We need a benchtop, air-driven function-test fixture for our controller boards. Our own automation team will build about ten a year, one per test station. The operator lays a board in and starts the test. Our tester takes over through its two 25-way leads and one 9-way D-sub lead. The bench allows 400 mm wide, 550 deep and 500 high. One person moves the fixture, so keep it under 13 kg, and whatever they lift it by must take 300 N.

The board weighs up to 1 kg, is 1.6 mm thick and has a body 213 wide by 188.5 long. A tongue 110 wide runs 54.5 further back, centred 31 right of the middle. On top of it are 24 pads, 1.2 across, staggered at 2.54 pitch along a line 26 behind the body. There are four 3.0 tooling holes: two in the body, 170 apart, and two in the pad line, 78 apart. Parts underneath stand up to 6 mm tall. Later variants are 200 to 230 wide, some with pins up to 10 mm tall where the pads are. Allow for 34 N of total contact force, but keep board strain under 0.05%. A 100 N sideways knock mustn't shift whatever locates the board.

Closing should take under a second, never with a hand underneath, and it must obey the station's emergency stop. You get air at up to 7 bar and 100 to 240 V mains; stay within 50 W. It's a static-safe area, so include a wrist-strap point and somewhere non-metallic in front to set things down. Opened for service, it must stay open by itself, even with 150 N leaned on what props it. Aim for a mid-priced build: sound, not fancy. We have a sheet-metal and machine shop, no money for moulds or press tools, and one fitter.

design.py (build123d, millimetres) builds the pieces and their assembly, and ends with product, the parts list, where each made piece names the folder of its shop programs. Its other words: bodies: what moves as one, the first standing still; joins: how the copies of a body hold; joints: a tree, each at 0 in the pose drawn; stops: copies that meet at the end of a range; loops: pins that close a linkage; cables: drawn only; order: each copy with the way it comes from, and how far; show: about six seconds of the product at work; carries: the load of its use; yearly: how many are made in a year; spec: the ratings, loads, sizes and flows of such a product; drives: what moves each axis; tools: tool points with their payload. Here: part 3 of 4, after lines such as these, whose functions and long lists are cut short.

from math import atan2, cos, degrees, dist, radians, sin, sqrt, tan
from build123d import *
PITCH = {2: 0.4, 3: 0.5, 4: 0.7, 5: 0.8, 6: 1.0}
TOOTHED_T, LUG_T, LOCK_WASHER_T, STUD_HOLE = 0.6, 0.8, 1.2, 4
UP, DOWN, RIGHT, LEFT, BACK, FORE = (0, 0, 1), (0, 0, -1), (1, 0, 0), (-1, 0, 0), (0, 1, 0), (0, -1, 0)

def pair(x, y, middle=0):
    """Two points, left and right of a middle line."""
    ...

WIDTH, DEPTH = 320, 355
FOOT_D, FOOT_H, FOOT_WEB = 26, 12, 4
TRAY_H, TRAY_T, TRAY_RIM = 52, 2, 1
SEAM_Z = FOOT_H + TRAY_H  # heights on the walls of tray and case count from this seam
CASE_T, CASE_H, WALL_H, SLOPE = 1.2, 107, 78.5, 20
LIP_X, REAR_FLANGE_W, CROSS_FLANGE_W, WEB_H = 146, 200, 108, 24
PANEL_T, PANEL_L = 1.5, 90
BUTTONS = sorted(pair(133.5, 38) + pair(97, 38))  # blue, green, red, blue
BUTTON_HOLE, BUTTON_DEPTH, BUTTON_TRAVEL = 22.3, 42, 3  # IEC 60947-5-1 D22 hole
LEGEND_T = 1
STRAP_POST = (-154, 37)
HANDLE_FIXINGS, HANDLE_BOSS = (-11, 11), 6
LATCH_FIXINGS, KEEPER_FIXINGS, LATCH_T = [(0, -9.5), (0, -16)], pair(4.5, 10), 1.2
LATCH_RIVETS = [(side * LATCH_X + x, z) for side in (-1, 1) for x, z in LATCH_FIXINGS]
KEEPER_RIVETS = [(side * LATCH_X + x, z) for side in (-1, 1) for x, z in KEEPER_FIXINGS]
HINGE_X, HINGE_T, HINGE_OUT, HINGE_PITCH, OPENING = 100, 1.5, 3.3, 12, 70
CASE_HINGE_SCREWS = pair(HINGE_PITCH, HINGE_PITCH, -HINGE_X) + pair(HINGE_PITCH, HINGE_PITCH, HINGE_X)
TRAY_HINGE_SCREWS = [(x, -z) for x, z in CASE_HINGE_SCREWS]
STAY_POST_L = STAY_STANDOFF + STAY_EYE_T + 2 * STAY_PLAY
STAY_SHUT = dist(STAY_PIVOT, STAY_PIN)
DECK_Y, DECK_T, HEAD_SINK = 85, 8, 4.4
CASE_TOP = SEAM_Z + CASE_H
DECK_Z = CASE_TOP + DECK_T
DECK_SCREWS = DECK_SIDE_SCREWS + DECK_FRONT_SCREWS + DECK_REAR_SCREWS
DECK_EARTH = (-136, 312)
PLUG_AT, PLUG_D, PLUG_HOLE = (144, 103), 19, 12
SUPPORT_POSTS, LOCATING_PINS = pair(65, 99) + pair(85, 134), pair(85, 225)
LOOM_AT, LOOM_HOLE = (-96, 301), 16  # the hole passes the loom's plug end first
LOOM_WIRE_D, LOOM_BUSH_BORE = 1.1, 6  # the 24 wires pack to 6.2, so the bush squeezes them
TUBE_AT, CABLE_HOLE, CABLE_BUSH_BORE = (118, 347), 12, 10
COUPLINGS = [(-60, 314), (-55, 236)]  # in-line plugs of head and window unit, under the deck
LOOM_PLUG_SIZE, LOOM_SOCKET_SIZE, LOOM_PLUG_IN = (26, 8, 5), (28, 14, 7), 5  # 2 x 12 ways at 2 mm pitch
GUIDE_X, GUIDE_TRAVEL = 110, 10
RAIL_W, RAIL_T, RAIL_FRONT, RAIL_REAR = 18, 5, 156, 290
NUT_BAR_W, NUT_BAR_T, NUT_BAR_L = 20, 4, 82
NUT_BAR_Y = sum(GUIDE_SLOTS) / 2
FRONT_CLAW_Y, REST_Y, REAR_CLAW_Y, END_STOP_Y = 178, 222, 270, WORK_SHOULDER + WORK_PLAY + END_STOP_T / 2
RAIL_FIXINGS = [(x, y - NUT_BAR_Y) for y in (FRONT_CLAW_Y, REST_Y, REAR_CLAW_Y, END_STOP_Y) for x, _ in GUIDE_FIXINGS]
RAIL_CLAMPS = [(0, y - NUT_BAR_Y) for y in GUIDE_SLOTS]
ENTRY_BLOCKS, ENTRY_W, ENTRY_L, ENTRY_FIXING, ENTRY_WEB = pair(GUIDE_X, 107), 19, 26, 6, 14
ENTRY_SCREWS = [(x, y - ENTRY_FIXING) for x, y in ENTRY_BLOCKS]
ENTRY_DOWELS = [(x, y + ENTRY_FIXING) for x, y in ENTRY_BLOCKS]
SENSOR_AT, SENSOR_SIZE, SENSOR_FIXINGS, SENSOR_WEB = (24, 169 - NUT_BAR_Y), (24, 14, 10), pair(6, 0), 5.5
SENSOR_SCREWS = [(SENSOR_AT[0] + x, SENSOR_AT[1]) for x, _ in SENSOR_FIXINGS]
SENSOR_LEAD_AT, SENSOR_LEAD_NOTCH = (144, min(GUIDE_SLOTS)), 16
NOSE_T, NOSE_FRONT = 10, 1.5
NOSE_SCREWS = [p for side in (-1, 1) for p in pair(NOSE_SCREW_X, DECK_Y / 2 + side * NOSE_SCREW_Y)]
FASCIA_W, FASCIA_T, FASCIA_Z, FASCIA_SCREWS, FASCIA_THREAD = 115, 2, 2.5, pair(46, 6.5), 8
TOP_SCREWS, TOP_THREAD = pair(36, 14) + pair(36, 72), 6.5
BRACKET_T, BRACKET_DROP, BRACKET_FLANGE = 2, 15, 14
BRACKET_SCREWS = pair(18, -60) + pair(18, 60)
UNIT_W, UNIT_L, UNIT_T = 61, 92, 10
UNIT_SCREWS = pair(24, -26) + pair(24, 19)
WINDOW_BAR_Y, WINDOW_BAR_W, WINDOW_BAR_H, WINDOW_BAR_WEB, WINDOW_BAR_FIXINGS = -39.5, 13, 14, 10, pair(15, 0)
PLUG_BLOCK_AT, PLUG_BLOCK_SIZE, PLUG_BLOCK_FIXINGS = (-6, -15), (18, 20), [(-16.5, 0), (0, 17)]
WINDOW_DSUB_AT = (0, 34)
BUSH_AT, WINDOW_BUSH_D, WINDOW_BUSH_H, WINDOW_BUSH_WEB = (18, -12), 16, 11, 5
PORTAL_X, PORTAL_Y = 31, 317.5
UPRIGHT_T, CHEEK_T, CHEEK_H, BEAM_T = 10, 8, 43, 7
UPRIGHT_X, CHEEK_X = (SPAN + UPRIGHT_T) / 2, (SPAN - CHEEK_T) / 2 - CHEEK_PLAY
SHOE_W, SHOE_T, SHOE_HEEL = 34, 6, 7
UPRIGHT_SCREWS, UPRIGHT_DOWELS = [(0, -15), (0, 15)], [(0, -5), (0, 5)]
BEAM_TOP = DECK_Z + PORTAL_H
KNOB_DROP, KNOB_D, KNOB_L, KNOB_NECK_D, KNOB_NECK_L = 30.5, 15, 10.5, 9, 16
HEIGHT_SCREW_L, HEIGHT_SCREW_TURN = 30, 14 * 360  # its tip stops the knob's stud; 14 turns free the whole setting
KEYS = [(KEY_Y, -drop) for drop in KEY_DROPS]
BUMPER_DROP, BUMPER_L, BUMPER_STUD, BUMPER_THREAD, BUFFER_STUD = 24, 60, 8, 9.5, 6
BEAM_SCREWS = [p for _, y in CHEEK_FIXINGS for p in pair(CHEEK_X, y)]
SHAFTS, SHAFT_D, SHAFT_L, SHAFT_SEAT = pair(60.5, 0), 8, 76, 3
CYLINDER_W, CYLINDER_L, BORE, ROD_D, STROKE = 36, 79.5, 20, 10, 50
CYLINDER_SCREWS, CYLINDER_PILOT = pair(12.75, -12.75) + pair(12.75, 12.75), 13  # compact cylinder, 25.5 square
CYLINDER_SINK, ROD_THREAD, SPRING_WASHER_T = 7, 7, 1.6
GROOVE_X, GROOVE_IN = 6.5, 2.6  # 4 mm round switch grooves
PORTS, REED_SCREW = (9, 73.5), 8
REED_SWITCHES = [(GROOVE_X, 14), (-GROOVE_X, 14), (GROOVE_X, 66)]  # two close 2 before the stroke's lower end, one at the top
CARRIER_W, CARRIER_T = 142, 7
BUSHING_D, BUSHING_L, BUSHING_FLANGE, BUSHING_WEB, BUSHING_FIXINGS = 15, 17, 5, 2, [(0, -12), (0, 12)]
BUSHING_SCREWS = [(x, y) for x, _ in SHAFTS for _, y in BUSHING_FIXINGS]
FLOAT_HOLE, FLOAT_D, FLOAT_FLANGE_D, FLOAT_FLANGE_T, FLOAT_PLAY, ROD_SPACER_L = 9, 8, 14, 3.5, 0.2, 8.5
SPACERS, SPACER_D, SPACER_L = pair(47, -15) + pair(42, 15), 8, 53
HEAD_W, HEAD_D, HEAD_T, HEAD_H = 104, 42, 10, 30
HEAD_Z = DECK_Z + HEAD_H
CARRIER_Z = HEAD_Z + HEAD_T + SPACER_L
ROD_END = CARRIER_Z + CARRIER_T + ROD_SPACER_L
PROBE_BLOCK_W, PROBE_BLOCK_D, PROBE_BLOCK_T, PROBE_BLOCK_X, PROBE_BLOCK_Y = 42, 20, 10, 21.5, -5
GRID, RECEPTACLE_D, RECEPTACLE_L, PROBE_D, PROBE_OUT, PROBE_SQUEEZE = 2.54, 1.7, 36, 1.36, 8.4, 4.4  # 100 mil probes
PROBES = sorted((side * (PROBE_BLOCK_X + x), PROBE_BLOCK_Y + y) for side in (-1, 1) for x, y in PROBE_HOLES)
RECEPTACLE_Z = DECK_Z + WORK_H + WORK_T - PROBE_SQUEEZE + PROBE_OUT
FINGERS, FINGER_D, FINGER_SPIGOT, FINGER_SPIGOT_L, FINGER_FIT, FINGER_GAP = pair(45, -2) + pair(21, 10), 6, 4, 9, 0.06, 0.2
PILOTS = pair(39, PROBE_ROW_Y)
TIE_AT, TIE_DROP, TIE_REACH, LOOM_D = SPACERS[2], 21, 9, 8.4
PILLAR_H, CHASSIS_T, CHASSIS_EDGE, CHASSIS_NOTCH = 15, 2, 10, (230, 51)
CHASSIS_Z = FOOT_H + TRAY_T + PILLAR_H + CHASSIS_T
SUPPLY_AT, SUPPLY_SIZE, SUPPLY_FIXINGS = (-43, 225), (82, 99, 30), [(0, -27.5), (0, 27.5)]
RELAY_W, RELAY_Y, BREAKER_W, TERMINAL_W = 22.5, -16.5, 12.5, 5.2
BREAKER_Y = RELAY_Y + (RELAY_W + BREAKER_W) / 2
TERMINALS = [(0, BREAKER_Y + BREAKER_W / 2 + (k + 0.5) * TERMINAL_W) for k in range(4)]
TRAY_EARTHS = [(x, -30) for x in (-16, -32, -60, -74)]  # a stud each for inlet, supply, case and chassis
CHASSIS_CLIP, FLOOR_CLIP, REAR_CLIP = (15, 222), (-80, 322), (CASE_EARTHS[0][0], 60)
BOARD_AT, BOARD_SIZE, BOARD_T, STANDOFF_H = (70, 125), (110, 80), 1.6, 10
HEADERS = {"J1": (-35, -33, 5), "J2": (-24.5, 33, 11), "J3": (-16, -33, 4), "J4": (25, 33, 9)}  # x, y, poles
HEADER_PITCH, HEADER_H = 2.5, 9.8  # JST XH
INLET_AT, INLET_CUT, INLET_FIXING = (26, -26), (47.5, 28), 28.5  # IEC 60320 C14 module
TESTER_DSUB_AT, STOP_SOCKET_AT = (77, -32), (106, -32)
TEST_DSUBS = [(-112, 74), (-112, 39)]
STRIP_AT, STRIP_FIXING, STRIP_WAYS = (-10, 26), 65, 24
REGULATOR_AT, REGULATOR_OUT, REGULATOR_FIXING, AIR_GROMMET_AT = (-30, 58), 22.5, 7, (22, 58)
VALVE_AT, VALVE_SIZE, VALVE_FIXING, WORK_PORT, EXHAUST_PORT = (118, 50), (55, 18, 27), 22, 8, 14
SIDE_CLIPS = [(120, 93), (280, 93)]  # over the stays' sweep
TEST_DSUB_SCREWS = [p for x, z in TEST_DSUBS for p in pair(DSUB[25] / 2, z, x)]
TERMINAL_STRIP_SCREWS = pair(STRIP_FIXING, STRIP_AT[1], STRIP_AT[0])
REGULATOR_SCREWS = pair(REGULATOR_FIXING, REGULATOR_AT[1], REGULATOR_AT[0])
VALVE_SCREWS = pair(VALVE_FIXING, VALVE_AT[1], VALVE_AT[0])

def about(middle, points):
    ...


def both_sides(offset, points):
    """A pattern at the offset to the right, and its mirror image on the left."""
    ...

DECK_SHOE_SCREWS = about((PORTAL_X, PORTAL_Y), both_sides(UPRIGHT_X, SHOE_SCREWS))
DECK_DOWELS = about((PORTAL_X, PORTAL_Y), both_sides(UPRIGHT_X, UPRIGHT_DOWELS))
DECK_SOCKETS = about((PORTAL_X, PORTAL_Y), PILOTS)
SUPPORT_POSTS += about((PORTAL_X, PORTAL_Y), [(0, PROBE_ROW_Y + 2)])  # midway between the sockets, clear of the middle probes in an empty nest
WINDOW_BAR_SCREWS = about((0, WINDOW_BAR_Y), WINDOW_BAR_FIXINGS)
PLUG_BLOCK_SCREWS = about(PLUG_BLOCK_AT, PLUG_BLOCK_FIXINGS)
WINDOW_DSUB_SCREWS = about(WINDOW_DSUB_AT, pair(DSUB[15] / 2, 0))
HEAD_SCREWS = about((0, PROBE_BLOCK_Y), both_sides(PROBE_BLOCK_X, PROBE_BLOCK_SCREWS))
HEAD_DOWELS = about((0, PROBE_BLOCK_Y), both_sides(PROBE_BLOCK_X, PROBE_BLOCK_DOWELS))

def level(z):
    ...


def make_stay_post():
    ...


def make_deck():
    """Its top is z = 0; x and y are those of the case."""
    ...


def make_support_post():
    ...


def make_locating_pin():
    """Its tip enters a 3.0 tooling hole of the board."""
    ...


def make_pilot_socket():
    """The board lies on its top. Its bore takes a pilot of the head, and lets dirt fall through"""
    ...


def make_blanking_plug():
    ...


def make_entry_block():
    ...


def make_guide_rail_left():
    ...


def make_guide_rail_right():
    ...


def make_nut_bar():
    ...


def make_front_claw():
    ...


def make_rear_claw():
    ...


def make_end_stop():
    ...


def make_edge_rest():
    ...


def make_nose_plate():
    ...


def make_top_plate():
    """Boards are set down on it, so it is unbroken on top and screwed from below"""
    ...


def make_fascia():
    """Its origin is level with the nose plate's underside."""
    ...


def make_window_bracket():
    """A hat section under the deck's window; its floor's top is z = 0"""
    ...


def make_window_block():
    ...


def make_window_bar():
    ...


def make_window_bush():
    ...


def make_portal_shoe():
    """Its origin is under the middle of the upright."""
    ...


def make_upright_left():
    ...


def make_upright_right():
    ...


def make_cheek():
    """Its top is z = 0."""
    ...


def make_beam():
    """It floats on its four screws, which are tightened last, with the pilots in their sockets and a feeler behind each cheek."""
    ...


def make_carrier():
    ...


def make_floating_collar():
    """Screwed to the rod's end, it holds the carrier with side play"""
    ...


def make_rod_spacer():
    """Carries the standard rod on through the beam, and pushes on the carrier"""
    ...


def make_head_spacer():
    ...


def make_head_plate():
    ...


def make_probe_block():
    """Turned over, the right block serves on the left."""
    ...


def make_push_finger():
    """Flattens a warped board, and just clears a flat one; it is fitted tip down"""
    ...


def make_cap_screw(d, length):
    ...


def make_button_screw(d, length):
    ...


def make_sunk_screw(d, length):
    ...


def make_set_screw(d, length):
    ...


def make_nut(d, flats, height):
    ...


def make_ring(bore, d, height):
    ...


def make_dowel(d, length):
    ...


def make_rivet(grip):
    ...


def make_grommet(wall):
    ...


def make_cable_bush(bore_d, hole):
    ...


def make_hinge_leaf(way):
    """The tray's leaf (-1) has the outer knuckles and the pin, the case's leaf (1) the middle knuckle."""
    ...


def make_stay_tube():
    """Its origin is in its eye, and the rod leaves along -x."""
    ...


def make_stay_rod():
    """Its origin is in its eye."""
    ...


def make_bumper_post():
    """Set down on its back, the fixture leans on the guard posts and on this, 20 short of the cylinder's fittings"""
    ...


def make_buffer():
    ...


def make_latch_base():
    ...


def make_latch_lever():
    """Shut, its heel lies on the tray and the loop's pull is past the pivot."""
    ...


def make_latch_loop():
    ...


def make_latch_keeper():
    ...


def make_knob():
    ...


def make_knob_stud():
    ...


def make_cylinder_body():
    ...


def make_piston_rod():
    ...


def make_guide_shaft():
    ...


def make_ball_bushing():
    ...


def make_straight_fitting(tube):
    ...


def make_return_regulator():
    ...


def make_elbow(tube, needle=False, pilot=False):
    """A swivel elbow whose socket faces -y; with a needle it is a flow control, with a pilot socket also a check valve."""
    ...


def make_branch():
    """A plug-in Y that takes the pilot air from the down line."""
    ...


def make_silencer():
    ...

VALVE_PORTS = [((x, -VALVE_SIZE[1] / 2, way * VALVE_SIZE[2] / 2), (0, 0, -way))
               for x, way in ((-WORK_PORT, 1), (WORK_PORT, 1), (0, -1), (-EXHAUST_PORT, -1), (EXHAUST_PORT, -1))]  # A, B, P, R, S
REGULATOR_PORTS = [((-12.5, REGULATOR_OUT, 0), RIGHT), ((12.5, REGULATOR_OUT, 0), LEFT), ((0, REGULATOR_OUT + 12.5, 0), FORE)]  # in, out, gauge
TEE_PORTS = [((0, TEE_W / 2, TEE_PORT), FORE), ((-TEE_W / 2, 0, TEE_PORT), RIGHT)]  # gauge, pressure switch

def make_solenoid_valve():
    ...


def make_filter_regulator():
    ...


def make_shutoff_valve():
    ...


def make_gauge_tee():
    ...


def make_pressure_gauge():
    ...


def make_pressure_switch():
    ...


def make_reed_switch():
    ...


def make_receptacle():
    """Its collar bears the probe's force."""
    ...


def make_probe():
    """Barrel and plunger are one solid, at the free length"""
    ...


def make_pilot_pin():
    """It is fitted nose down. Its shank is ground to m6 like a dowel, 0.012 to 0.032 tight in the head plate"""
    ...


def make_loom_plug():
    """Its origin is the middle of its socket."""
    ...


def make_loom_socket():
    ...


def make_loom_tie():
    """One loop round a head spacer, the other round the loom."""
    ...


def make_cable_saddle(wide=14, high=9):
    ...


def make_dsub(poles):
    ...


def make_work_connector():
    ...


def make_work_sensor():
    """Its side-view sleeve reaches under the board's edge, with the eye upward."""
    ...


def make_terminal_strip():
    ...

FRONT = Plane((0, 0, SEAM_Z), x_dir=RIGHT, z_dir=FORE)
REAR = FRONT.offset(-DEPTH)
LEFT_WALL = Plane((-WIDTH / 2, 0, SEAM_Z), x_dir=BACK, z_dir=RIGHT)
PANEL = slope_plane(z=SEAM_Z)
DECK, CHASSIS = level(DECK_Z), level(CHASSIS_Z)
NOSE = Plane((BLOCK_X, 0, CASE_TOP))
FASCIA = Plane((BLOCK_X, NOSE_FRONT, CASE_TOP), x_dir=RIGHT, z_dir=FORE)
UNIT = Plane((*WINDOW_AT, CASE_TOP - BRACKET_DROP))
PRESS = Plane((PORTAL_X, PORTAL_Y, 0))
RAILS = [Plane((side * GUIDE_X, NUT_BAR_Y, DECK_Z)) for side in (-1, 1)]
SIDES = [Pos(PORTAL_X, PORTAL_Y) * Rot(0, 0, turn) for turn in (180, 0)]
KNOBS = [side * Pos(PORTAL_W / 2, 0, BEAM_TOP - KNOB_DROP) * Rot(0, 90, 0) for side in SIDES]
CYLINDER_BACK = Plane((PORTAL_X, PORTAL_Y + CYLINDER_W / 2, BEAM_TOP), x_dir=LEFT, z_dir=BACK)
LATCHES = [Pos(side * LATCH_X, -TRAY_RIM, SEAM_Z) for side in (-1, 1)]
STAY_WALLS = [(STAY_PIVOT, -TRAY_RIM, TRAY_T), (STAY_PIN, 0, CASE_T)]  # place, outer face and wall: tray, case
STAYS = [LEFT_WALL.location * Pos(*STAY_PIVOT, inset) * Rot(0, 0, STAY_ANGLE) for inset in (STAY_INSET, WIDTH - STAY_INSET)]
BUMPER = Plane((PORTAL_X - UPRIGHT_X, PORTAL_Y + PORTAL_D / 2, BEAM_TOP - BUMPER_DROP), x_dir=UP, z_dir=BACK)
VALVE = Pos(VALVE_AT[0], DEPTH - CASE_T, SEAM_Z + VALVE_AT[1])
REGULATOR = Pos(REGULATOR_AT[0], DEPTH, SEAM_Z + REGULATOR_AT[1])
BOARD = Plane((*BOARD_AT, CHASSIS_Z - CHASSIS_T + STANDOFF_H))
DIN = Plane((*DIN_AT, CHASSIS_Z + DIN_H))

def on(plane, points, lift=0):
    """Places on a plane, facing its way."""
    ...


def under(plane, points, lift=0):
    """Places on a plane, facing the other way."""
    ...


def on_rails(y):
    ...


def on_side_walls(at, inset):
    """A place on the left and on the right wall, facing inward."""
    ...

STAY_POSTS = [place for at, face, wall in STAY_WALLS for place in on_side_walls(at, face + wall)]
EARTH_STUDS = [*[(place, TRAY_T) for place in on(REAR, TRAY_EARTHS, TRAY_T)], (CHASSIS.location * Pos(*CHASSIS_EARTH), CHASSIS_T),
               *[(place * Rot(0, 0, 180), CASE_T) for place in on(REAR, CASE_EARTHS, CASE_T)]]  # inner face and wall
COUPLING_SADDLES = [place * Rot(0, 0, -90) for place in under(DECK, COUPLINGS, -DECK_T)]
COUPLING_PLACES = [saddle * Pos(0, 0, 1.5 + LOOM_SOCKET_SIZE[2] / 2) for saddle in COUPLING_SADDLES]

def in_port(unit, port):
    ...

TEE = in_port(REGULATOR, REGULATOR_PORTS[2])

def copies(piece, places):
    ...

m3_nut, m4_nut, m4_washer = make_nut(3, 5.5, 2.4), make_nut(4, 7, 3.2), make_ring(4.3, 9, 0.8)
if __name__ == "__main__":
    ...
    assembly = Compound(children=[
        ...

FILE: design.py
        *copies(make_latch_base(), LATCHES),  # Latch base
        *copies(make_latch_lever(), LATCHES),  # Latch lever
        *copies(make_latch_loop(), LATCHES),  # Latch loop
        *copies(make_latch_keeper(), LATCHES),  # Latch keeper
        *copies(make_rivet(LATCH_T + TRAY_T), on(FRONT, LATCH_RIVETS, TRAY_RIM + LATCH_T)),  # Latch rivet
        *copies(make_rivet(LATCH_T + CASE_T), on(FRONT, KEEPER_RIVETS, LATCH_T)),  # Keeper rivet
        *copies(make_hinge_leaf(-1), on(level(SEAM_Z), pair(HINGE_X, DEPTH))),  # Tray leaf
        *copies(make_hinge_leaf(1), on(level(SEAM_Z), pair(HINGE_X, DEPTH))),  # Case leaf
        *copies(make_button_screw(4, 8), under(REAR, TRAY_HINGE_SCREWS, -HINGE_T)),  # Tray leaf screw
        *copies(make_button_screw(4, 6), under(REAR, CASE_HINGE_SCREWS, -HINGE_T)),  # Case leaf screw
        *copies(make_stay_rod(), STAYS),  # Stay rod
        *copies(make_stay_tube(), [stay * Pos(STAY_SHUT, 0) for stay in STAYS]),  # Stay tube
        *copies(make_stay_post(), STAY_POSTS),  # Stay post
        *copies(make_button_screw(4, 20), [place * Rot(0, 180, 0) for at, face, _ in STAY_WALLS for place in on_side_walls(at, face)]),  # Stay screw
        *copies(make_ring(4.3, 12, 1), [post * Pos(0, 0, STAY_POST_L) for post in STAY_POSTS]),  # Stay washer
        *copies(make_nut(4, 7, 5), [post * Pos(0, 0, STAY_POST_L + 1) for post in STAY_POSTS]),  # Stay nut

        *copies(make_dsub(25), under(REAR, TEST_DSUBS)),  # Test socket
        *copies(make_button_screw(3, 8), under(REAR, TERMINAL_STRIP_SCREWS)),  # Rear screw
        *copies(make_terminal_strip(), on(REAR, [STRIP_AT], CASE_T)),  # Terminal strip
        *copies(m3_nut, on(REAR, TEST_DSUB_SCREWS, CASE_T) + on(REAR, TERMINAL_STRIP_SCREWS, CASE_T + 3) + on(REAR, VALVE_SCREWS, CASE_T + VALVE_SIZE[1])),  # Rear nut
        VALVE * make_solenoid_valve(),  # Solenoid valve-1
        *copies(make_cap_screw(3, 25), under(REAR, VALVE_SCREWS)),  # Valve screw
        in_port(VALVE, VALVE_PORTS[0]) * make_straight_fitting(4),  # Valve fitting-1
        in_port(VALVE, VALVE_PORTS[1]) * make_return_regulator(),  # Return regulator-1
        in_port(VALVE, VALVE_PORTS[2]) * make_elbow(6),  # Valve elbow-1
        *copies(make_silencer(), [in_port(VALVE, port) for port in VALVE_PORTS[3:]]),  # Silencer
        REGULATOR * make_filter_regulator(),  # Filter regulator-1
        *copies(make_cap_screw(4, 8), on(REAR, REGULATOR_SCREWS, CASE_T)),  # Regulator screw
        in_port(REGULATOR, REGULATOR_PORTS[0]) * make_shutoff_valve(),  # Shutoff valve-1
        in_port(REGULATOR, REGULATOR_PORTS[1]) * make_straight_fitting(6),  # Regulator fitting-1
        TEE * make_gauge_tee(),  # Gauge tee-1
        in_port(TEE, TEE_PORTS[0]) * make_pressure_gauge(),  # Pressure gauge-1
        in_port(TEE, TEE_PORTS[1]) * make_pressure_switch(),  # Pressure switch-1
        *copies(make_grommet(CASE_T), under(REAR, [AIR_GROMMET_AT])),  # Air grommet
        *copies(make_cable_saddle(), [p * Rot(0, 0, 90) for p in on(LEFT_WALL, SIDE_CLIPS, CASE_T) + under(LEFT_WALL, SIDE_CLIPS, WIDTH - CASE_T)]),  # Case saddle

        DECK.location * make_deck(),  # Deck-1
        *copies(make_cap_screw(4, 8), on(DECK, DECK_SCREWS, -HEAD_SINK)),  # Deck screw
        *copies(make_button_screw(4, 12), on(DECK, [DECK_EARTH], TOOTHED_T)),  # Deck earth screw
        *copies(make_support_post(), on(DECK, SUPPORT_POSTS)),  # Support post
        *copies(make_locating_pin(), on(DECK, LOCATING_PINS)),  # Locating pin
        *copies(make_pilot_socket(), on(DECK, DECK_SOCKETS)),  # Pilot socket
        *copies(make_blanking_plug(), on(DECK, [PLUG_AT])),  # Blanking plug
        *copies(make_cable_bush(CABLE_BUSH_BORE, CABLE_HOLE), on(DECK, [TUBE_AT])),  # Cable bush
        *copies(make_cable_bush(LOOM_BUSH_BORE, LOOM_HOLE), on(DECK, [LOOM_AT])),  # Loom bush
        *copies(make_cable_saddle(*LOOM_SOCKET_SIZE[::2]), COUPLING_SADDLES),  # Loom saddle
        *copies(make_loom_socket(), COUPLING_PLACES),  # Loom socket
        *copies(make_loom_plug(), COUPLING_PLACES),  # Loom plug
        *copies(make_entry_block(), on(DECK, ENTRY_BLOCKS)),  # Entry block
        *copies(make_cap_screw(4, 20), on(DECK, ENTRY_SCREWS, ENTRY_WEB)),  # Entry screw
        *copies(make_dowel(4, 12), on(DECK, ENTRY_DOWELS, -7)),  # Entry dowel

        RAILS[0].location * make_guide_rail_left(),  # Guide rail left-1
        RAILS[1].location * make_guide_rail_right(),  # Guide rail right-1
        *copies(make_nut_bar(), [rail.location * Pos(0, 0, -DECK_T - NUT_BAR_T) for rail in RAILS]),  # Nut bar
        *copies(m4_washer, [p for rail in RAILS for p in on(rail, RAIL_CLAMPS, RAIL_T)]),  # Clamp washer
        *copies(make_cap_screw(4, 20), [p for rail in RAILS for p in on(rail, RAIL_CLAMPS, RAIL_T + 0.8)]),  # Clamp screw
        *copies(make_front_claw(), on_rails(FRONT_CLAW_Y)),  # Front claw
        *copies(make_edge_rest(), on_rails(REST_Y)),  # Edge rest
        *copies(make_rear_claw(), on_rails(REAR_CLAW_Y)),  # Rear claw
        on_rails(END_STOP_Y)[1] * make_end_stop(),  # End stop-1
        *copies(make_sunk_screw(3, 12), under(RAILS[0], RAIL_FIXINGS[:-2]) + under(RAILS[1], RAIL_FIXINGS)),  # Guide screw
        *copies(make_work_sensor(), on(RAILS[1], [SENSOR_AT], RAIL_T)),  # Work sensor
        *copies(make_cap_screw(3, 10), on(RAILS[1], SENSOR_SCREWS, RAIL_T + SENSOR_WEB)),  # Sensor screw

        NOSE.location * make_nose_plate(),  # Nose plate-1
        *copies(make_cap_screw(4, 10), on(NOSE, NOSE_SCREWS, NOSE_T - HEAD_SINK)),  # Nose screw
        NOSE.location * Pos(0, 0, NOSE_T) * make_top_plate(),  # Top plate-1
        *copies(make_button_screw(4, 16), under(NOSE, TOP_SCREWS)),  # Top plate screw
        FASCIA.location * make_fascia(),  # Fascia-1
        *copies(make_button_screw(3, 8), on(FASCIA, FASCIA_SCREWS, FASCIA_T)),  # Fascia screw

        UNIT.location * make_window_bracket(),  # Window bracket-1
        *copies(make_cap_screw(3, 8), under(UNIT, BRACKET_SCREWS, BRACKET_DROP - BRACKET_T)),  # Bracket screw
        UNIT.location * make_window_block(),  # Window block-1
        *copies(make_cap_screw(3, 10), under(UNIT, UNIT_SCREWS, -BRACKET_T)),  # Window block screw
        *copies(make_window_bar(), on(UNIT, [(0, WINDOW_BAR_Y)], UNIT_T)),  # Window bar
        *copies(make_cap_screw(3, 16), on(UNIT, WINDOW_BAR_SCREWS, UNIT_T + WINDOW_BAR_WEB)),  # Window bar screw
        *copies(make_window_bush(), on(UNIT, [BUSH_AT], UNIT_T)),  # Window bush
        *copies(make_cap_screw(3, 12), on(UNIT, [BUSH_AT], UNIT_T + WINDOW_BUSH_WEB)),  # Window bush screw
        *copies(make_work_connector(), on(UNIT, [PLUG_BLOCK_AT], UNIT_T)),  # Work connector
        *copies(make_dsub(15), on(UNIT, [WINDOW_DSUB_AT], UNIT_T)),  # Work socket
        *copies(make_button_screw(3, 8), on(UNIT, PLUG_BLOCK_SCREWS, UNIT_T + 2) + on(UNIT, WINDOW_DSUB_SCREWS, UNIT_T + 1)),  # Connector screw

        *copies(make_portal_shoe(), [side * Pos(UPRIGHT_X, 0, DECK_Z) for side in SIDES]),  # Portal shoe
        *copies(make_cap_screw(4, 12), on(DECK, DECK_SHOE_SCREWS, SHOE_T)),  # Shoe screw
        SIDES[0] * Pos(UPRIGHT_X, 0, BEAM_TOP) * make_upright_left(),  # Upright left-1
        SIDES[1] * Pos(UPRIGHT_X, 0, BEAM_TOP) * make_upright_right(),  # Upright right-1
        BUMPER.location * make_bumper_post(),  # Bumper post-1
        BUMPER.location * Pos(0, 0, BUMPER_L) * make_buffer(),  # Buffer-1
        *copies(make_sunk_screw(5, 16), under(PRESS, both_sides(UPRIGHT_X, UPRIGHT_SCREWS), DECK_Z)),  # Upright screw
        *copies(make_dowel(4, 20), on(DECK, DECK_DOWELS, -6)),  # Upright dowel
        *copies(make_cheek(), [side * Pos(CHEEK_X, 0, BEAM_TOP - BEAM_T) for side in SIDES]),  # Cheek
        *copies(make_dowel(4, 12), [side * Pos(CHEEK_X - CHEEK_T / 2, y, BEAM_TOP + z) * Rot(0, 90, 0) for side in SIDES for y, z in KEYS]),  # Cheek dowel
        *copies(make_ring(6.4, 12, 1.6), KNOBS),  # Knob washer
        *copies(make_knob_stud(), [knob * Pos(0, 0, 1.6) for knob in KNOBS]),  # Knob stud
        *copies(make_knob(), [knob * Pos(0, 0, 1.6) for knob in KNOBS]),  # Knob
        *copies(make_set_screw(5, HEIGHT_SCREW_L), on(PRESS, pair(UPRIGHT_X, 0), BEAM_TOP - KNOB_DROP + 3 + HEIGHT_SCREW_L)),  # Height screw
        Pos(PORTAL_X, PORTAL_Y, BEAM_TOP - BEAM_T) * make_beam(),  # Beam-1
        *copies(make_button_screw(4, 16), on(PRESS, BEAM_SCREWS, BEAM_TOP)),  # Beam screw
        *copies(make_guide_shaft(), on(PRESS, SHAFTS, BEAM_TOP - BEAM_T + SHAFT_SEAT)),  # Guide shaft
        *copies(make_button_screw(4, 12), on(PRESS, SHAFTS, BEAM_TOP)),  # Shaft screw
        Pos(PORTAL_X, PORTAL_Y, BEAM_TOP) * make_cylinder_body(),  # Cylinder-1
        *copies(make_ring(5.1, 8.8, SPRING_WASHER_T), on(PRESS, CYLINDER_SCREWS, BEAM_TOP + CYLINDER_L - CYLINDER_SINK)),  # Cylinder washer
        *copies(make_cap_screw(5, 80), on(PRESS, CYLINDER_SCREWS, BEAM_TOP + CYLINDER_L - CYLINDER_SINK + SPRING_WASHER_T)),  # Cylinder screw
        *copies(make_elbow(4, needle=True, pilot=True), on(CYLINDER_BACK, [(0, PORTS[0])])),  # Pilot check valve
        *copies(make_elbow(4, needle=True), on(CYLINDER_BACK, [(0, PORTS[1])])),  # Flow control
        Pos(CYLINDER_BACK.from_local_coords((0, PORTS[1] - 12, 10))) * make_branch(),  # Air branch-1
        *copies(make_reed_switch(), [Pos(CYLINDER_BACK.from_local_coords((x, z, -GROOVE_IN))) for x, z in REED_SWITCHES]),  # Reed switch
        *copies(make_set_screw(2, 4), on(CYLINDER_BACK, about((0, REED_SCREW), REED_SWITCHES), 2.15 - GROOVE_IN)),  # Reed screw

        Pos(PORTAL_X, PORTAL_Y, ROD_END) * make_piston_rod(),  # Piston rod-1

        Pos(PORTAL_X, PORTAL_Y, CARRIER_Z + CARRIER_T) * make_rod_spacer(),  # Rod spacer-1
        Pos(PORTAL_X, PORTAL_Y, CARRIER_Z - FLOAT_PLAY) * make_floating_collar(),  # Floating collar-1
        *copies(make_button_screw(5, 25), under(PRESS, [(0, 0)], CARRIER_Z - FLOAT_PLAY - FLOAT_FLANGE_T)),  # Rod screw
        Pos(PORTAL_X, PORTAL_Y, CARRIER_Z) * make_carrier(),  # Carrier-1
        *copies(make_ball_bushing(), on(PRESS, SHAFTS, CARRIER_Z + CARRIER_T)),  # Ball bushing
        *copies(make_cap_screw(3, 8), on(PRESS, BUSHING_SCREWS, CARRIER_Z + CARRIER_T + BUSHING_WEB)),  # Bushing screw
        *copies(make_loom_tie(), on(PRESS, [TIE_AT], CARRIER_Z - TIE_DROP)),  # Loom tie
        *copies(make_head_spacer(), on(PRESS, SPACERS, CARRIER_Z - SPACER_L / 2)),  # Head spacer
        *copies(make_sunk_screw(3, 12), on(PRESS, SPACERS, CARRIER_Z + CARRIER_T)),  # Upper spacer screw
        *copies(make_sunk_screw(3, 16), under(PRESS, SPACERS, HEAD_Z)),  # Lower spacer screw
        Pos(PORTAL_X, PORTAL_Y, HEAD_Z) * make_head_plate(),  # Head plate-1
        *copies(make_push_finger(), under(PRESS, FINGERS, HEAD_Z)),  # Push finger
        *copies(make_pilot_pin(), under(PRESS, PILOTS, HEAD_Z)),  # Pilot pin
        *copies(make_probe_block(), [Pos(PORTAL_X, PORTAL_Y, HEAD_Z + HEAD_T + PROBE_BLOCK_T / 2) * Rot(0, turn, 0) * Pos(PROBE_BLOCK_X, PROBE_BLOCK_Y) for turn in (180, 0)]),  # Probe block
        *copies(make_dowel(3, 16), on(PRESS, HEAD_DOWELS, HEAD_Z + 2)),  # Probe block dowel
        *copies(make_button_screw(3, 16), on(PRESS, HEAD_SCREWS, HEAD_Z + HEAD_T + PROBE_BLOCK_T)),  # Probe block screw
        *copies(make_receptacle(), on(PRESS, PROBES, RECEPTACLE_Z)),  # Receptacle
        *copies(make_probe(), on(PRESS, PROBES, RECEPTACLE_Z)),  # Probe
    ])


# ================================================================ wiring and air lines
def cable(d, colour, *points):
    return {"d": d, "finish": f"{colour} plastic", "through": [[body, list(at), list(way)] for body, at, way in points]}


LOOM_TIE = Vector(PORTAL_X + TIE_AT[0], PORTAL_Y + TIE_AT[1] + TIE_REACH, CARRIER_Z - TIE_DROP)
# Tied to the head and gripped by the deck's bush. Between them it swings out 13 clear behind the left upright,
# 195 long, of which the raised head needs 170. Under the deck it lies still.
LOOM_WAY = [("head", LOOM_TIE + (4, 0, 0), LEFT), ("head", LOOM_TIE - (4, 0, 0), LEFT), ("head", (-44, 358, 246), (-0.7, 0.8, -0.3)),
            ("case", (-80, 386, 223), (-1, 0, -0.7)), ("case", (-98, 358, 207), (-0.15, -1, -0.15)), ("case", (-98, 323, 203), (0.05, -1, -0.2)),
            ("case", (*LOOM_AT, DECK_Z + 2), DOWN), ("case", (*LOOM_AT, CASE_TOP - 3), DOWN),
            ("case", (-80, 282, 145), (1, -0.8, 0)), ("case", (-36, 270, 152), (1, 0.2, 0.2)), ("case", (-14, 294, 160), (0, 1, 0.2)),
            ("case", (-33, COUPLINGS[0][1], CASE_TOP - 6), LEFT)]


def plug_way(n, x, z=0):
    """A lead that enters an in-line plug."""
    return "case", (COUPLING_PLACES[n] * Pos(x, LOOM_PLUG_IN - LOOM_SOCKET_SIZE[1] / 2 - LOOM_PLUG_SIZE[1], z)).position, LEFT


def socket_way(n, x):
    """A lead that leaves an in-line socket."""
    return "case", (COUPLING_PLACES[n] * Pos(x, LOOM_SOCKET_SIZE[1] / 2)).position, LEFT


def head_wire(k):
    """One of the 24 probe wires, from its receptacle along the loom to the head's plug."""
    x, y = about((PORTAL_X, PORTAL_Y), PROBES)[k]
    u, v = (0.68 * sqrt(k + 0.5) * f(radians(137.5 * k)) for f in (cos, sin))  # its place in the bundle
    side, run = Vector(BACK), []
    for body, at, way in LOOM_WAY:
        way = Vector(way).normalized()
        side = (side - way * side.dot(way)).normalized()
        spread = LOOM_BUSH_BORE / LOOM_D if tuple(at)[:2] == LOOM_AT else 1
        run.append((body, Vector(at) + (side * u + side.cross(way) * v) * spread, way))
    colour = ("red", "black", "orange", "white", "black", "yellow", "red", "brown", "orange", "green", "yellow", "blue")[k % 12]
    return cable(LOOM_WIRE_D, colour, ("head", (x, y, RECEPTACLE_Z + RECEPTACLE_L), UP), ("head", (0.7 * x + 5, y + 13, CARRIER_Z - 12 + v), (-x / 70, 0.8, 0.2)), *run,
                 plug_way(0, 2 * (k // 2) - 11, 2 * (k % 2) - 1))


def riser(dx, dy, y, z):
    """From under the deck up behind the right upright, then left behind the beam, where it bends with the frame's setting."""
    x0, y0 = TUBE_AT[0] + dx, TUBE_AT[1] + dy
    return [("case", (x0, y0, CASE_TOP - 2), UP), ("case", (x0, y0, DECK_Z + 10), UP), ("case", (x0, y, z - 15), UP), ("case", (x0 - 15, y, z), LEFT)]


def strip_way(n):
    """A lead that leaves the top of the terminal strip."""
    return "case", (STRIP_AT[0] + 5 * (n - (STRIP_WAYS - 1) / 2), DEPTH - CASE_T - 11, SEAM_Z + STRIP_AT[1] + 8), UP


def along_wall(side, lane):
    """Forward through the two saddles of a side wall, and under the cross member."""
    x = side * (WIDTH / 2 - CASE_T - 6)
    return [*[("case", (x, y + dy, SEAM_Z + z + lane), FORE) for y, z in SIDE_CLIPS[::-1] for dy in (4, -4)],
            ("case", (x, DECK_Y - lane, CASE_TOP - WEB_H - 11 + lane), (0, -1, -1))]


def button_lead(k):
    side, lane = (-1 if k < 2 else 1), (3 if k in (0, 3) else -3)
    start = strip_way((0, 1, 11, 12)[k])
    return cable(3, "grey", start, ("case", (start[1][0], 322, 118 + lane), FORE),
                 ("case", (side * 125, 305, 142 + lane), (side, 0, 0.3)), *along_wall(side, lane),
                 ("case", (BUTTONS[k][0] + side * 8, 68, 101), (-side, -1, -0.2)),
                 ("case", PANEL.from_local_coords((*BUTTONS[k], PANEL_T + LEGEND_T + 6 - BUTTON_DEPTH)), PANEL.z_dir))


def reed_lead(k):
    """Brown and blue to each reed switch."""
    switch, core = divmod(k, 2)
    lane, turn = 1.5 * k, radians(28 + 25 * k)
    x, y, z = PORTAL_X - REED_SWITCHES[switch][0], PORT_Y + 9 + lane, BEAM_TOP + REED_SWITCHES[switch][1] + 2 * core - 1
    return cable(1.4, ("brown", "blue")[core], strip_way(23 - k), ("case", (44 - lane, 350, 116), UP), ("case", (60, 351, 131 + lane), RIGHT),
                 ("case", (100, 351, 138 + lane), (1, 0, 0.6)),
                 *riser(3.9 * cos(turn), 3.9 * sin(turn), y, BEAM_TOP - 16),
                 ("frame", (x + 12, y, BEAM_TOP - 16), LEFT), ("frame", (x, y + 8, z - 14), UP), ("frame", (x, PORT_Y - 8.6, z), FORE))


def header_way(name, shift=0):
    return "tray", BOARD.from_local_coords((HEADERS[name][0] + shift, HEADERS[name][1], BOARD_T + HEADER_H)), UP


def supply_way(n, way):
    """Terminals 0 to 4 of the supply: plus, minus, earth, neutral, live."""
    return "tray", (SUPPLY_AT[0] + 9.5 * (n - 2), SUPPLY_AT[1] + SUPPLY_SIZE[1] / 2, CHASSIS_Z + 14), way


def terminal_way(n, side, way):
    return "tray", DIN.from_local_coords((side * 24, TERMINALS[n][1], 16)), way


def lug_way(n, way):
    """The one wire of an earth stud's lug."""
    return "case" if n > len(TRAY_EARTHS) else "tray", (EARTH_STUDS[n][0] * Pos(0, 14, 2.6)).position, way


PORT_Y = PORTAL_Y + CYLINDER_W / 2 + 10
VALVE_Y, VALVE_Z = DEPTH - CASE_T - VALVE_SIZE[1] / 2, SEAM_Z + VALVE_AT[1]
AIR_X, AIR_Z = AIR_GROMMET_AT[0], SEAM_Z + AIR_GROMMET_AT[1]
INLET_Y, INLET_Z = DEPTH - 28, SEAM_Z + INLET_AT[1]

AIR_LINES = [
    cable(6, "blue", ("case", (REGULATOR_AT[0] + 26, DEPTH + REGULATOR_OUT, AIR_Z), RIGHT), ("case", (AIR_X - 2, DEPTH, AIR_Z), FORE),
          ("case", (70, 288, 106), RIGHT), ("case", (VALVE_AT[0], VALVE_Y - 11.5, VALVE_Z - 23.5), BACK)),
    cable(4, "black", ("case", (VALVE_AT[0] - WORK_PORT, VALVE_Y, VALVE_Z + 27), UP), *riser(-2.2, -1, PORT_Y, BEAM_TOP - 12),
          ("frame", (PORTAL_X + 25, PORT_Y, BEAM_TOP - 12), LEFT), ("frame", (PORTAL_X + 10, PORT_Y, BEAM_TOP + 3), UP),
          ("frame", (PORTAL_X + 10, PORT_Y, BEAM_TOP + PORTS[1] - 28.5), UP)),
    cable(4, "black", ("case", (VALVE_AT[0] + WORK_PORT, VALVE_Y, VALVE_Z + 31), UP), *riser(2.2, -1, PORT_Y + 4.5, BEAM_TOP - 17),
          ("frame", (PORTAL_X + 15, PORT_Y, BEAM_TOP - 17), LEFT), ("frame", (PORTAL_X, PORT_Y, BEAM_TOP + PORTS[0] - 11.5), UP)),
    cable(4, "black", ("frame", (PORTAL_X, PORT_Y, BEAM_TOP + PORTS[0] + 11.5), UP), ("frame", (PORTAL_X, PORT_Y, BEAM_TOP + PORTS[1] - 28.5), UP)),
]
MAINS_WIRES = [
    cable(2.4, "brown", ("tray", (INLET_AT[0] - 8, INLET_Y, INLET_Z + 6), FORE), ("tray", (4, 296, 44), (-1, -0.2, 0)), supply_way(4, FORE)),
    cable(2.4, "blue", ("tray", (INLET_AT[0] - 18, INLET_Y, INLET_Z + 6), FORE), ("tray", (-6, 302, 44), (-1, -0.2, 0)), supply_way(3, FORE)),
    cable(2.4, "green", ("tray", (INLET_AT[0] + 12, INLET_Y, INLET_Z), FORE), ("tray", (18, 310, 52), (-1, 0, 0.3)), ("tray", (-13, 338, 58), (-0.4, 1, 0)),
          lug_way(0, DOWN)),
    cable(2.4, "green", lug_way(1, UP), ("tray", (-34, 338, 58), FORE), supply_way(2, FORE)),
    cable(2.4, "green", lug_way(3, UP), ("tray", (-78, 339, 58), (-0.5, -1, 0)), lug_way(4, FORE)),
    cable(2.4, "green", lug_way(2, UP), ("tray", (-59, 338, 58), FORE), ("tray", (-58, 323, 40), DOWN), ("tray", (*FLOOR_CLIP, FOOT_H + TRAY_T + 6), LEFT),
          ("tray", (-108, 318, 46), UP), ("tray", (-92, 296, 92), (1, 0, 0.6)), ("case", (-56, 330, 104), (0.2, 1, 0.1)),
          ("case", REAR.from_local_coords((REAR_CLIP[0], REAR_CLIP[1] - 3, CASE_T + 6)), UP), lug_way(5, UP)),
]
TRAY_WIRES = [
    *[cable(2, colour, supply_way(n, BACK), ("tray", (-78, 288 + 4 * n, 46), LEFT), ("tray", (-92 - 3 * n, 270, 48), FORE),
            ("tray", (-112 - 3 * n, 165, 52), FORE), terminal_way(3 - n, -1, RIGHT)) for n, colour in enumerate(("red", "black"))],
    *[cable(2, colour, header_way("J1", HEADER_PITCH * (n - 2)), ("tray", (12, 112 - 3 * n, 64 + 2 * n), (-0.7, 1, 0)), terminal_way(3 - n, 1, LEFT))
      for n, colour in enumerate(("red", "black"))],
    cable(4, "red", ("tray", DIN.from_local_coords((40, BREAKER_Y, 36)), RIGHT), ("tray", (22, 104, 74), (1, -0.7, 0)), (*header_way("J1", HEADER_PITCH)[:2], DOWN)),
    cable(4, "grey", header_way("J3"), ("tray", DIN.from_local_coords((49, RELAY_Y - 5, 62)), LEFT)),
    cable(4, "yellow", ("tray", DIN.from_local_coords((49, RELAY_Y + 5, 62)), RIGHT), ("tray", (108, 190, 84), BACK),
          ("tray", (STOP_SOCKET_AT[0], DEPTH - 11, SEAM_Z + STOP_SOCKET_AT[1]), BACK)),
    cable(5, "grey", header_way("J4"), ("tray", (94, 190, 68), BACK), ("tray", (TESTER_DSUB_AT[0], DEPTH - 7, SEAM_Z + TESTER_DSUB_AT[1]), BACK)),
]
HINGE_HARNESS = [  # each with a loop of slack for the open case, outside the mains cover
    cable(7, "grey", header_way("J2"), ("tray", (36, 182, 66), (-0.6, 1, -0.2)), ("tray", (CHASSIS_CLIP[0] + 3, CHASSIS_CLIP[1], CHASSIS_Z + 6), BACK),
          ("tray", (44, 250, 44), (1, 0.2, 0.2)), ("tray", (68, 260, 74), (0, 0.4, 1)), ("tray", (40, 284, 94), (-1, 0.6, 0)),
          ("case", (STRIP_AT[0] + 10, DEPTH - CASE_T - 14, SEAM_Z + STRIP_AT[1]), BACK)),
    cable(6, "yellow", ("tray", DIN.from_local_coords((49, RELAY_Y + 5, 50)), RIGHT), ("tray", (4, 142, 82), (0, 1, -0.3)),
          ("tray", (CHASSIS_CLIP[0] - 3.7, CHASSIS_CLIP[1], CHASSIS_Z + 6), BACK), ("tray", (6, 250, 64), (-0.5, 0.3, 1)),
          ("tray", (-44, 258, 76), (-1, 0.2, 0)), ("tray", (-66, 290, 80), (0.2, 1, 0.2)), ("case", (STRIP_AT[0] - 25, DEPTH - CASE_T - 14, SEAM_Z + STRIP_AT[1]), BACK)),
]
CASE_LEADS = [
    *map(button_lead, range(4)), *map(reed_lead, range(2 * len(REED_SWITCHES))),
    cable(2.4, "green", lug_way(6, DOWN), ("case", (-95, 336, 122), LEFT), ("case", (-135, 322, 132), (-1, -0.6, 0.6)), *along_wall(-1, 0),
          ("case", (STRAP_POST[0] - 2.5, 77, 128), (0, -1, -1)), ("case", (STRAP_POST[0] + 2, 56, 108), (0.3, -1, -0.6)), ("case", (-124, 18, 101), FORE),
          ("case", (STRAP_POST[0] + 14, 2 * CASE_T + 2, SEAM_Z + STRAP_POST[1]), LEFT)),
    cable(3, "black", strip_way(14), ("case", (22, 342, 108), RIGHT), ("case", (VALVE_AT[0] - VALVE_SIZE[0] / 2 - 42, VALVE_Y, VALVE_Z), RIGHT)),
    cable(3, "black", ("case", (in_port(TEE, TEE_PORTS[1]) * Pos(0, 0, 14)).position - Vector(0, 0, 7), RIGHT), ("case", (AIR_X + 2, DEPTH + 3, AIR_Z - 3), FORE),
          ("case", (AIR_X + 1, 340, AIR_Z - 6), FORE), ("case", (AIR_X + 10, 326, 105), (0.6, 0, -1)), ("case", (AIR_X + 20.5, DEPTH - CASE_T - 14, SEAM_Z + STRIP_AT[1] + 4.5), BACK)),
    cable(2.5, "black", ("right guide", (GUIDE_X + SENSOR_AT[0] + 9, NUT_BAR_Y + SENSOR_AT[1] + 7, DECK_Z + RAIL_T + 7), BACK),
          ("case", (*SENSOR_LEAD_AT, DECK_Z), DOWN), ("case", (*SENSOR_LEAD_AT, CASE_TOP - 6), DOWN), ("case", (149.8, 215, 149), BACK),
          ("case", (149.8, 284, 157), BACK), ("case", (125, 292, 160), LEFT), ("case", (60, 314, 142), LEFT), (*strip_way(13)[:2], DOWN)),
    cable(5, "grey", ("case", UNIT.from_local_coords((*PLUG_BLOCK_AT, 0)), DOWN), ("case", (12, 208, 134), (-0.6, 1, 0)), plug_way(1, 6)),
    cable(5, "grey", ("case", UNIT.from_local_coords((*WINDOW_DSUB_AT, UNIT_T - 7)), DOWN), ("case", (8, 240, 138), (-1, 0.3, 0)), plug_way(1, -6)),
    *[cable(6, "grey", socket_way(n, -4), ("case", sag, (-0.6, 0.6, -0.6)), ("case", (x, DEPTH - 7, SEAM_Z + z), BACK))
      for n, (sag, (x, z)) in enumerate(zip([(-102, 322, 150), (-98, 256, 146)], TEST_DSUBS))],
    *[cable(3, "red", socket_way(n, 8), ("case", (x - 19, y - 6, 152), DOWN), ("case", (x + 6, (y + 310) / 2, 134), (1, 0.8, -0.2)), (*strip_way(6 + 2 * n)[:2], DOWN))
      for n, (x, y) in enumerate(COUPLINGS)],
]


# ================================================================ the product
def each(piece, last, first=1):
    return [f"{piece}-{n}" for n in range(first, last + 1)]


def one(*pieces):
    return [f"{piece}-1" for piece in pieces]


def put(names, way=None, travel=30):
    return {"put": names, "from": list(way), "travel": travel} if way else {"put": names}


def group(name, *steps):
    return {"group": name, "steps": list(steps)}


def joined(names, hosts, how):
    """Each copy joined to its host; the copies are shared out evenly among the hosts."""
    return [[name, hosts[k * len(hosts) // len(names)], how] for k, name in enumerate(names)]


def both(name, value):
    """The left and the right joint of that name."""
    return {f"{hand} {name}": value for hand in HANDS}


def made(material, finish, *pieces):
    return {piece: {"folder": piece.lower().replace(" ", "_"), "material": material, "finish": finish} for piece in pieces}


def standard(name, *pieces, finish="stainless steel"):
    return {piece: {"bought": name, "finish": finish} for piece in pieces}


def unit(name, material, finish, grams, threads=()):
    return {"bought": name, "material": material, "finish": finish, "grams": grams, "threads": list(threads)}


def thread(d, start, way, length, male=False, pitch=None):
    return {"male": male, "d": d, "pitch": pitch or PITCH[d], "from": list(start), "to": list(Vector(start) + Vector(way) * length)}


def joint(name, kind, base, moves, at, axis, span, **more):
    return {"name": name, "type": kind, "on": base, "moves": moves, "at": list(at), "axis": list(axis), **({"range": span} if span else {}), **more}


PLATE, SHEET, ACETAL = "aluminium 6061-T6", "aluminium 5052-H32", "acetal (POM)"
CYLINDER = "compact air cylinder, double acting, bore 20, stroke 50, magnetic piston, NBR seals, through bolts, pilot on the rod side (CDQSB20-50D type)"
LATCH, HANDLE, HINGE = "draw latch with spring-wire loop and keeper, 34 long", "folding bail handle, 113 centres", "butt hinge 40 x 38"
STAY = "gas spring lid stay 6/15, 70 N, stroke 60, 185.5 between eyes, damped both ways"
COUPLING = "keyed in-line connector, plug and socket, 24-way, 2 mm pitch, 2 A (DF11 type)"
KNOB = "knurled knob 15 with long collar and M6 x 19 stud"
PORT_STUD = [thread(5, (0, 0, 0), DOWN, 3.5, male=True)]
BUTTON_KINDS = {"Blue": ("#1478c8", "1NO 1NC"), "Green": ("#25a82c", "1NO, LED lamp"), "Red": ("#d0200f", "1NC, LED lamp")}
CAPS = {"left start": "Blue cap-1", "test": "Green cap-1", "abort": "Red cap-1", "right start": "Blue cap-2"}
HANDS = {"left": -1, "right": 1}
LEVER_OPEN, LOOP_OPEN = 60, 90
UNLATCHED = both("latch", LEVER_OPEN) | both("loop", LOOP_OPEN)

PIECES = {
    **made(SHEET, "aluminium", "Base tray", "Window bracket", "Fascia"),
    **made("galvanised steel DX51D", "zinc steel", "Chassis plate", "Mains cover"),
    **made("steel DC01", "#45898d paint", "Case front", "Case side left", "Case side right", "Case rear", "Cross member", "Block side",
           "Handle channel", "Corner plate"),
    **made("stainless steel 304", "stainless steel", "Button panel left", "Button panel right"),
    **made("stainless steel 303", "stainless steel", "Support post", "Head spacer", "Floating collar", "Rod spacer"),
    **made("alloy steel 42CrMo4", "nickel", "Pilot socket"),
    **made("stainless steel 420", "stainless steel", "Locating pin"),
    **made("mild steel S235", "zinc steel", "Nut bar"),
    **made("brass C360", "brass", "Stay post"),
    **made(PLATE, "aluminium", "Deck", "Nose plate", "Guide rail left", "Guide rail right", "Window bar", "Guard post",
           "Portal shoe", "Upright left", "Upright right", "Cheek", "Beam", "Carrier"),
    **made("acrylic", "white plastic", "Legend plate"),
    **made(f"{ACETAL}, static-dissipative", "#403d3b plastic", "Top plate"),
    **made(ACETAL, "#77746c plastic", "Front claw", "Rear claw"),
    **made(ACETAL, "#efeadf plastic", "Entry block", "Edge rest", "End stop", "Window bush", "Push finger"),
    **made(ACETAL, "#1f56a8 plastic", "Blanking plug"),
    **made("phenolic laminate", "#33200f plastic", "Window block"),
    **made("phenolic laminate", "#d9ae7c plastic", "Head plate", "Probe block"),
    **made("FR4", "green plastic", "Relay board"),

    **standard("ISO7380 M3x5", "Supply screw"),
    **standard("ISO7380 M3x6", "Board screw", "Panel screw"),
    **standard("ISO7380 M3x8", "Rear screw", "Fascia screw", "Connector screw"),
    **standard("ISO7380 M3x10", "Inlet screw"),
    **standard("ISO7380 M3x16", "Probe block screw"),
    **standard("ISO7380 M4x6", "DIN rail screw", "Case leaf screw"),
    **standard("ISO7380 M4x8", "Chassis screw", "Cover screw", "Handle screw", "Tray leaf screw"),
    **standard("ISO7380 M4x12", "Foot screw", "Shaft screw", "Deck earth screw"),
    **standard("ISO7380 M4x16", "Beam screw", "Top plate screw"),
    **standard("ISO7380 M4x20", "Stay screw"),
    **standard("ISO7380 M5x25", "Rod screw"),
    **standard("ISO4762 M3x8", "Bracket screw", "Bushing screw", finish="blackened steel"),
    **standard("ISO4762 M3x10", "Sensor screw", "Window block screw", finish="blackened steel"),
    **standard("ISO4762 M3x12", "Window bush screw", finish="blackened steel"),
    **standard("ISO4762 M3x16", "Window bar screw", finish="blackened steel"),
    **standard("ISO4762 M3x25", "Valve screw"),
    **standard("ISO4762 M4x8", "Regulator screw"),
    **standard("ISO4762 M4x8", "Deck screw", finish="blackened steel"),
    **standard("ISO4762 M4x10", "Nose screw"),
    **standard("ISO4762 M4x12", "Shoe screw", finish="blackened steel"),
    **standard("ISO4762 M4x20", "Entry screw", "Clamp screw"),
    **standard("ISO4762 M5x80", "Cylinder screw"),
    **standard("ISO4762 M6x16", "Guard screw"),
    **standard("ISO10642 M3x12", "Guide screw", "Upper spacer screw"),
    **standard("ISO10642 M3x16", "Lower spacer screw"),
    **standard("ISO10642 M5x16", "Upright screw"),
    **standard("ISO4026 M2x4", "Reed screw"),
    **standard("ISO4032 M3", "Tray nut", "Rear nut"),
    **standard("ISO4032 M4", "Earth nut", "Strap post nut"),
    **standard("ISO4035 M8x1", "Stop socket nut"),
    **standard("ISO10511 M4", "Stay nut"),
    **standard("ISO7089 M4", "Clamp washer"),
    **standard("ISO7089 M6", "Knob washer"),
    **standard("ISO2338 3x16", "Probe block dowel"),
    **standard("ISO2338 4x12", "Entry dowel", "Cheek dowel"),
    **standard("ISO2338 4x20", "Upright dowel"),
    **standard("CLINCH M3", "Panel clinch nut"),
    **standard("CLINCH M4", "Tray clinch nut", "Chassis clinch nut", "Top clinch nut", "Rear clinch nut"),
    **standard("STUD M4x10", "Earth stud"),
    **standard("STANDOFF M3x10", "Standoff"),
    **standard("RIVET 3x4.1", "Corner rivet", finish="aluminium"),
    **standard("RIVET 3x3.2", "Latch rivet"),
    **standard("RIVET 3x2.4", "Keeper rivet"),

    "Stay washer": unit("large washer 4.3 x 12 x 1, ISO 7093", "stainless steel", "stainless steel", 0.8),
    "Toothed washer": unit("toothed lock washer 4.3 x 8, DIN 6798", "stainless steel", "stainless steel", 0.15),
    "Earth washer": unit("split lock washer 4.1 x 7, DIN 7980", "stainless steel", "stainless steel", 0.2),
    "Cylinder washer": unit("split lock washer 5.1 x 8.8, DIN 7980", "stainless steel", "stainless steel", 0.5),
    "Screw lock": unit("D-sub screw lock with M3 x 8 stud", "brass", "nickel", 1.2, [thread(3, (0, 0, 0), DOWN, 8, male=True)]),
    "Rubber foot": unit("screw-on rubber foot 26 x 12 with steel bush", "rubber", "black rubber", 7),
    "Pillar": unit("hexagon pillar M4 x 15, tapped through", "brass", "nickel", 4, [thread(4, (0, 0, 0), UP, PILLAR_H)]),
    "Air grommet": unit("grommet 11 x 15 for 1.2 sheet", "rubber", "black rubber", 1),
    "Cable bush": unit("nylon snap bush 10 x 12 for 8 plate", "PA6", "#d8d2c0 plastic", 0.5),
    "Loom bush": unit("split nylon strain-relief snap bush 6 x 16 for 8 plate", "PA6", "#d8d2c0 plastic", 2),
    "Stay tube": unit(STAY, "steel", "black paint", 48),
    "Stay rod": unit(STAY, "steel", "chrome", 26),
    "Bumper post": unit("hexagon spacer M5 x 60, male and female", "stainless steel", "stainless steel", 26,
                        [thread(5, (0, 0, 0), DOWN, BUMPER_STUD, male=True), thread(5, (0, 0, BUMPER_L), DOWN, BUMPER_THREAD)]),
    "Buffer": unit("rubber buffer 10 x 8 with M5 stud", "rubber", "black rubber", 3, [thread(5, (0, 0, 0), DOWN, BUFFER_STUD, male=True)]),
    "Tray leaf": unit(HINGE, "stainless steel", "stainless steel", 13),
    "Case leaf": unit(HINGE, "stainless steel", "stainless steel", 11),
    "Handle bracket": unit(HANDLE, "steel", "chrome", 15, [thread(4, (0, 0, z), FORE, HANDLE_BOSS) for z in HANDLE_FIXINGS]),
    "Handle bail": unit(HANDLE, "steel", "chrome", 49),
    **{f"Latch {part}": unit(LATCH, "steel", "nickel", grams) for part, grams in (("base", 3), ("lever", 4), ("loop", 2), ("keeper", 3))},
    "Strap post": unit("earth binding post M4 with 4 mm socket, for a wrist strap", "brass", "brass", 7, [thread(4, (0, 0, 0), DOWN, 8, male=True)]),
    "Knob": unit(KNOB, "PA6", "black plastic", 2),
    "Knob stud": unit(KNOB, "stainless steel", "stainless steel", 14, [thread(6, (0, 0, 0), DOWN, 19, male=True)]),
    "Height screw": unit("set screw M5 x 30, flat point, with nylon locking patch", "stainless steel", "stainless steel", 3.5,
                         [thread(5, (0, 0, 0), DOWN, HEIGHT_SCREW_L, male=True)]),
    **{f"{colour} button": unit(f"push button switch 22 mm, {colour.lower()}, momentary, {contacts}, 24 V 3 A", "PA6", "chrome", 38,
                                [thread(22, (0, 0, 0), DOWN, 14, male=True, pitch=1)]) for colour, (_, contacts) in BUTTON_KINDS.items()},
    **{f"{colour} cap": unit(f"push button switch 22 mm, {colour.lower()}, momentary, {contacts}, 24 V 3 A", "PC", f"{shade} plastic", 4)
       for colour, (shade, contacts) in BUTTON_KINDS.items()},
    "Button nut": unit("panel ring nut M22x1", "brass", "nickel", 9, [thread(22, (0, 0, 0), UP, 5, pitch=1)]),

    "Cylinder": unit(CYLINDER, "aluminium", "aluminium", 150, [thread(5, (0, CYLINDER_W / 2, z), FORE, 5) for z in PORTS]),
    "Piston rod": unit(CYLINDER, "stainless steel", "chrome", 48, [thread(5, (0, 0, 0), UP, ROD_THREAD)]),
    "Guide shaft": unit("linear shaft 8 g6 x 76, hardened and ground, one end tapped M4", "bearing steel", "chrome", 29, [thread(4, (0, 0, 0), DOWN, 10)]),
    "Ball bushing": unit("linear ball bushing 8 x 15 x 17 with two-flat flange", "bearing steel", "steel", 24),
    "Solenoid valve": unit("5/2 solenoid valve, spring return, M5 ports, 24 V 2.5 W", "aluminium", "aluminium", 120, [thread(5, *port, 6) for port in VALVE_PORTS]),
    "Filter regulator": unit("miniature filter regulator, M5 ports, 0.05 to 0.7 MPa", "zinc", "light grey paint", 110,
                             [*(thread(5, *port, 6) for port in REGULATOR_PORTS), *(thread(4, (x, 0, 0), BACK, 9) for x, _ in pair(REGULATOR_FIXING, 0))]),
    "Shutoff valve": unit("3/2 hand shut-off valve, 6 mm push-in to M5", "PBT", "light grey plastic", 20, PORT_STUD),
    "Pressure switch": unit("adjustable pressure switch, M5, dry contact 24 V 1 A", "PBT", "dark grey plastic", 18, PORT_STUD),
    "Gauge tee": unit("branch block M5, one stud and two ports", "brass", "nickel", 28, [*PORT_STUD, *(thread(5, *port, 4.2) for port in TEE_PORTS)]),
    "Pressure gauge": unit("pressure gauge 26, 0 to 1 MPa, M5 at the back", "brass", "nickel", 18, PORT_STUD),
    "Regulator fitting": unit("push-in fitting M5 x 6", "brass", "nickel", 5, PORT_STUD),
    "Valve fitting": unit("push-in fitting M5 x 4", "brass", "nickel", 4, PORT_STUD),
    "Return regulator": unit("push-in pressure reducer with by-pass check and gauge, M5 x 4, locked at 0.3 MPa", "PBT", "light grey plastic", 26, PORT_STUD),
    "Valve elbow": unit("push-in swivel elbow M5 x 6", "PBT", "light grey plastic", 5, PORT_STUD),
    "Silencer": unit("sintered silencer M5", "bronze", "brass", 3, PORT_STUD),
    "Flow control": unit("meter-out flow control elbow M5 x 4", "PBT", "light grey plastic", 7, PORT_STUD),
    "Pilot check valve": unit("pilot check valve with meter-out flow control M5 x 4", "PBT", "light grey plastic", 9, PORT_STUD),
    "Air branch": unit("plug-in Y branch 4 mm", "PBT", "light grey plastic", 3),
    "Reed switch": unit("reed switch for 4 mm round groove, 24 V 40 mA", "PBT", "black plastic", 2, [thread(2, (0, -2, REED_SCREW), BACK, 4)]),

    "Receptacle": unit("probe receptacle 100 mil with collar, press ring and solder cup", "nickel silver", "nickel", 0.3),
    # Light springs: between the pilot sockets and the post midway the board strains about 0.02%, of 0.05% allowed.
    "Probe": unit("spring test probe 100 mil, 6.3 travel, 0.8 N, 3 A", "beryllium copper", "gold", 0.2),
    "Pilot pin": unit("shouldered locating pin 2.9 x 28 with taper nose and 4 press shank, hardened and ground", "tool steel", "steel", 2.5),
    "Loom plug": unit(COUPLING, "PA6", "black plastic", 2),
    "Loom socket": unit(COUPLING, "PA6", "black plastic", 3),
    "Loom saddle": unit("self-adhesive connector clip 28 x 7 with ratchet strap", "PA6", "white plastic", 2),
    "Loom tie": unit("double-loop cable tie 3.6", "PA6", "white plastic", 0.3),
    **dict.fromkeys(("Chassis saddle", "Case saddle", "Earth saddle"), unit("self-adhesive cable saddle 14 x 9 with ratchet strap", "PA6", "white plastic", 1)),
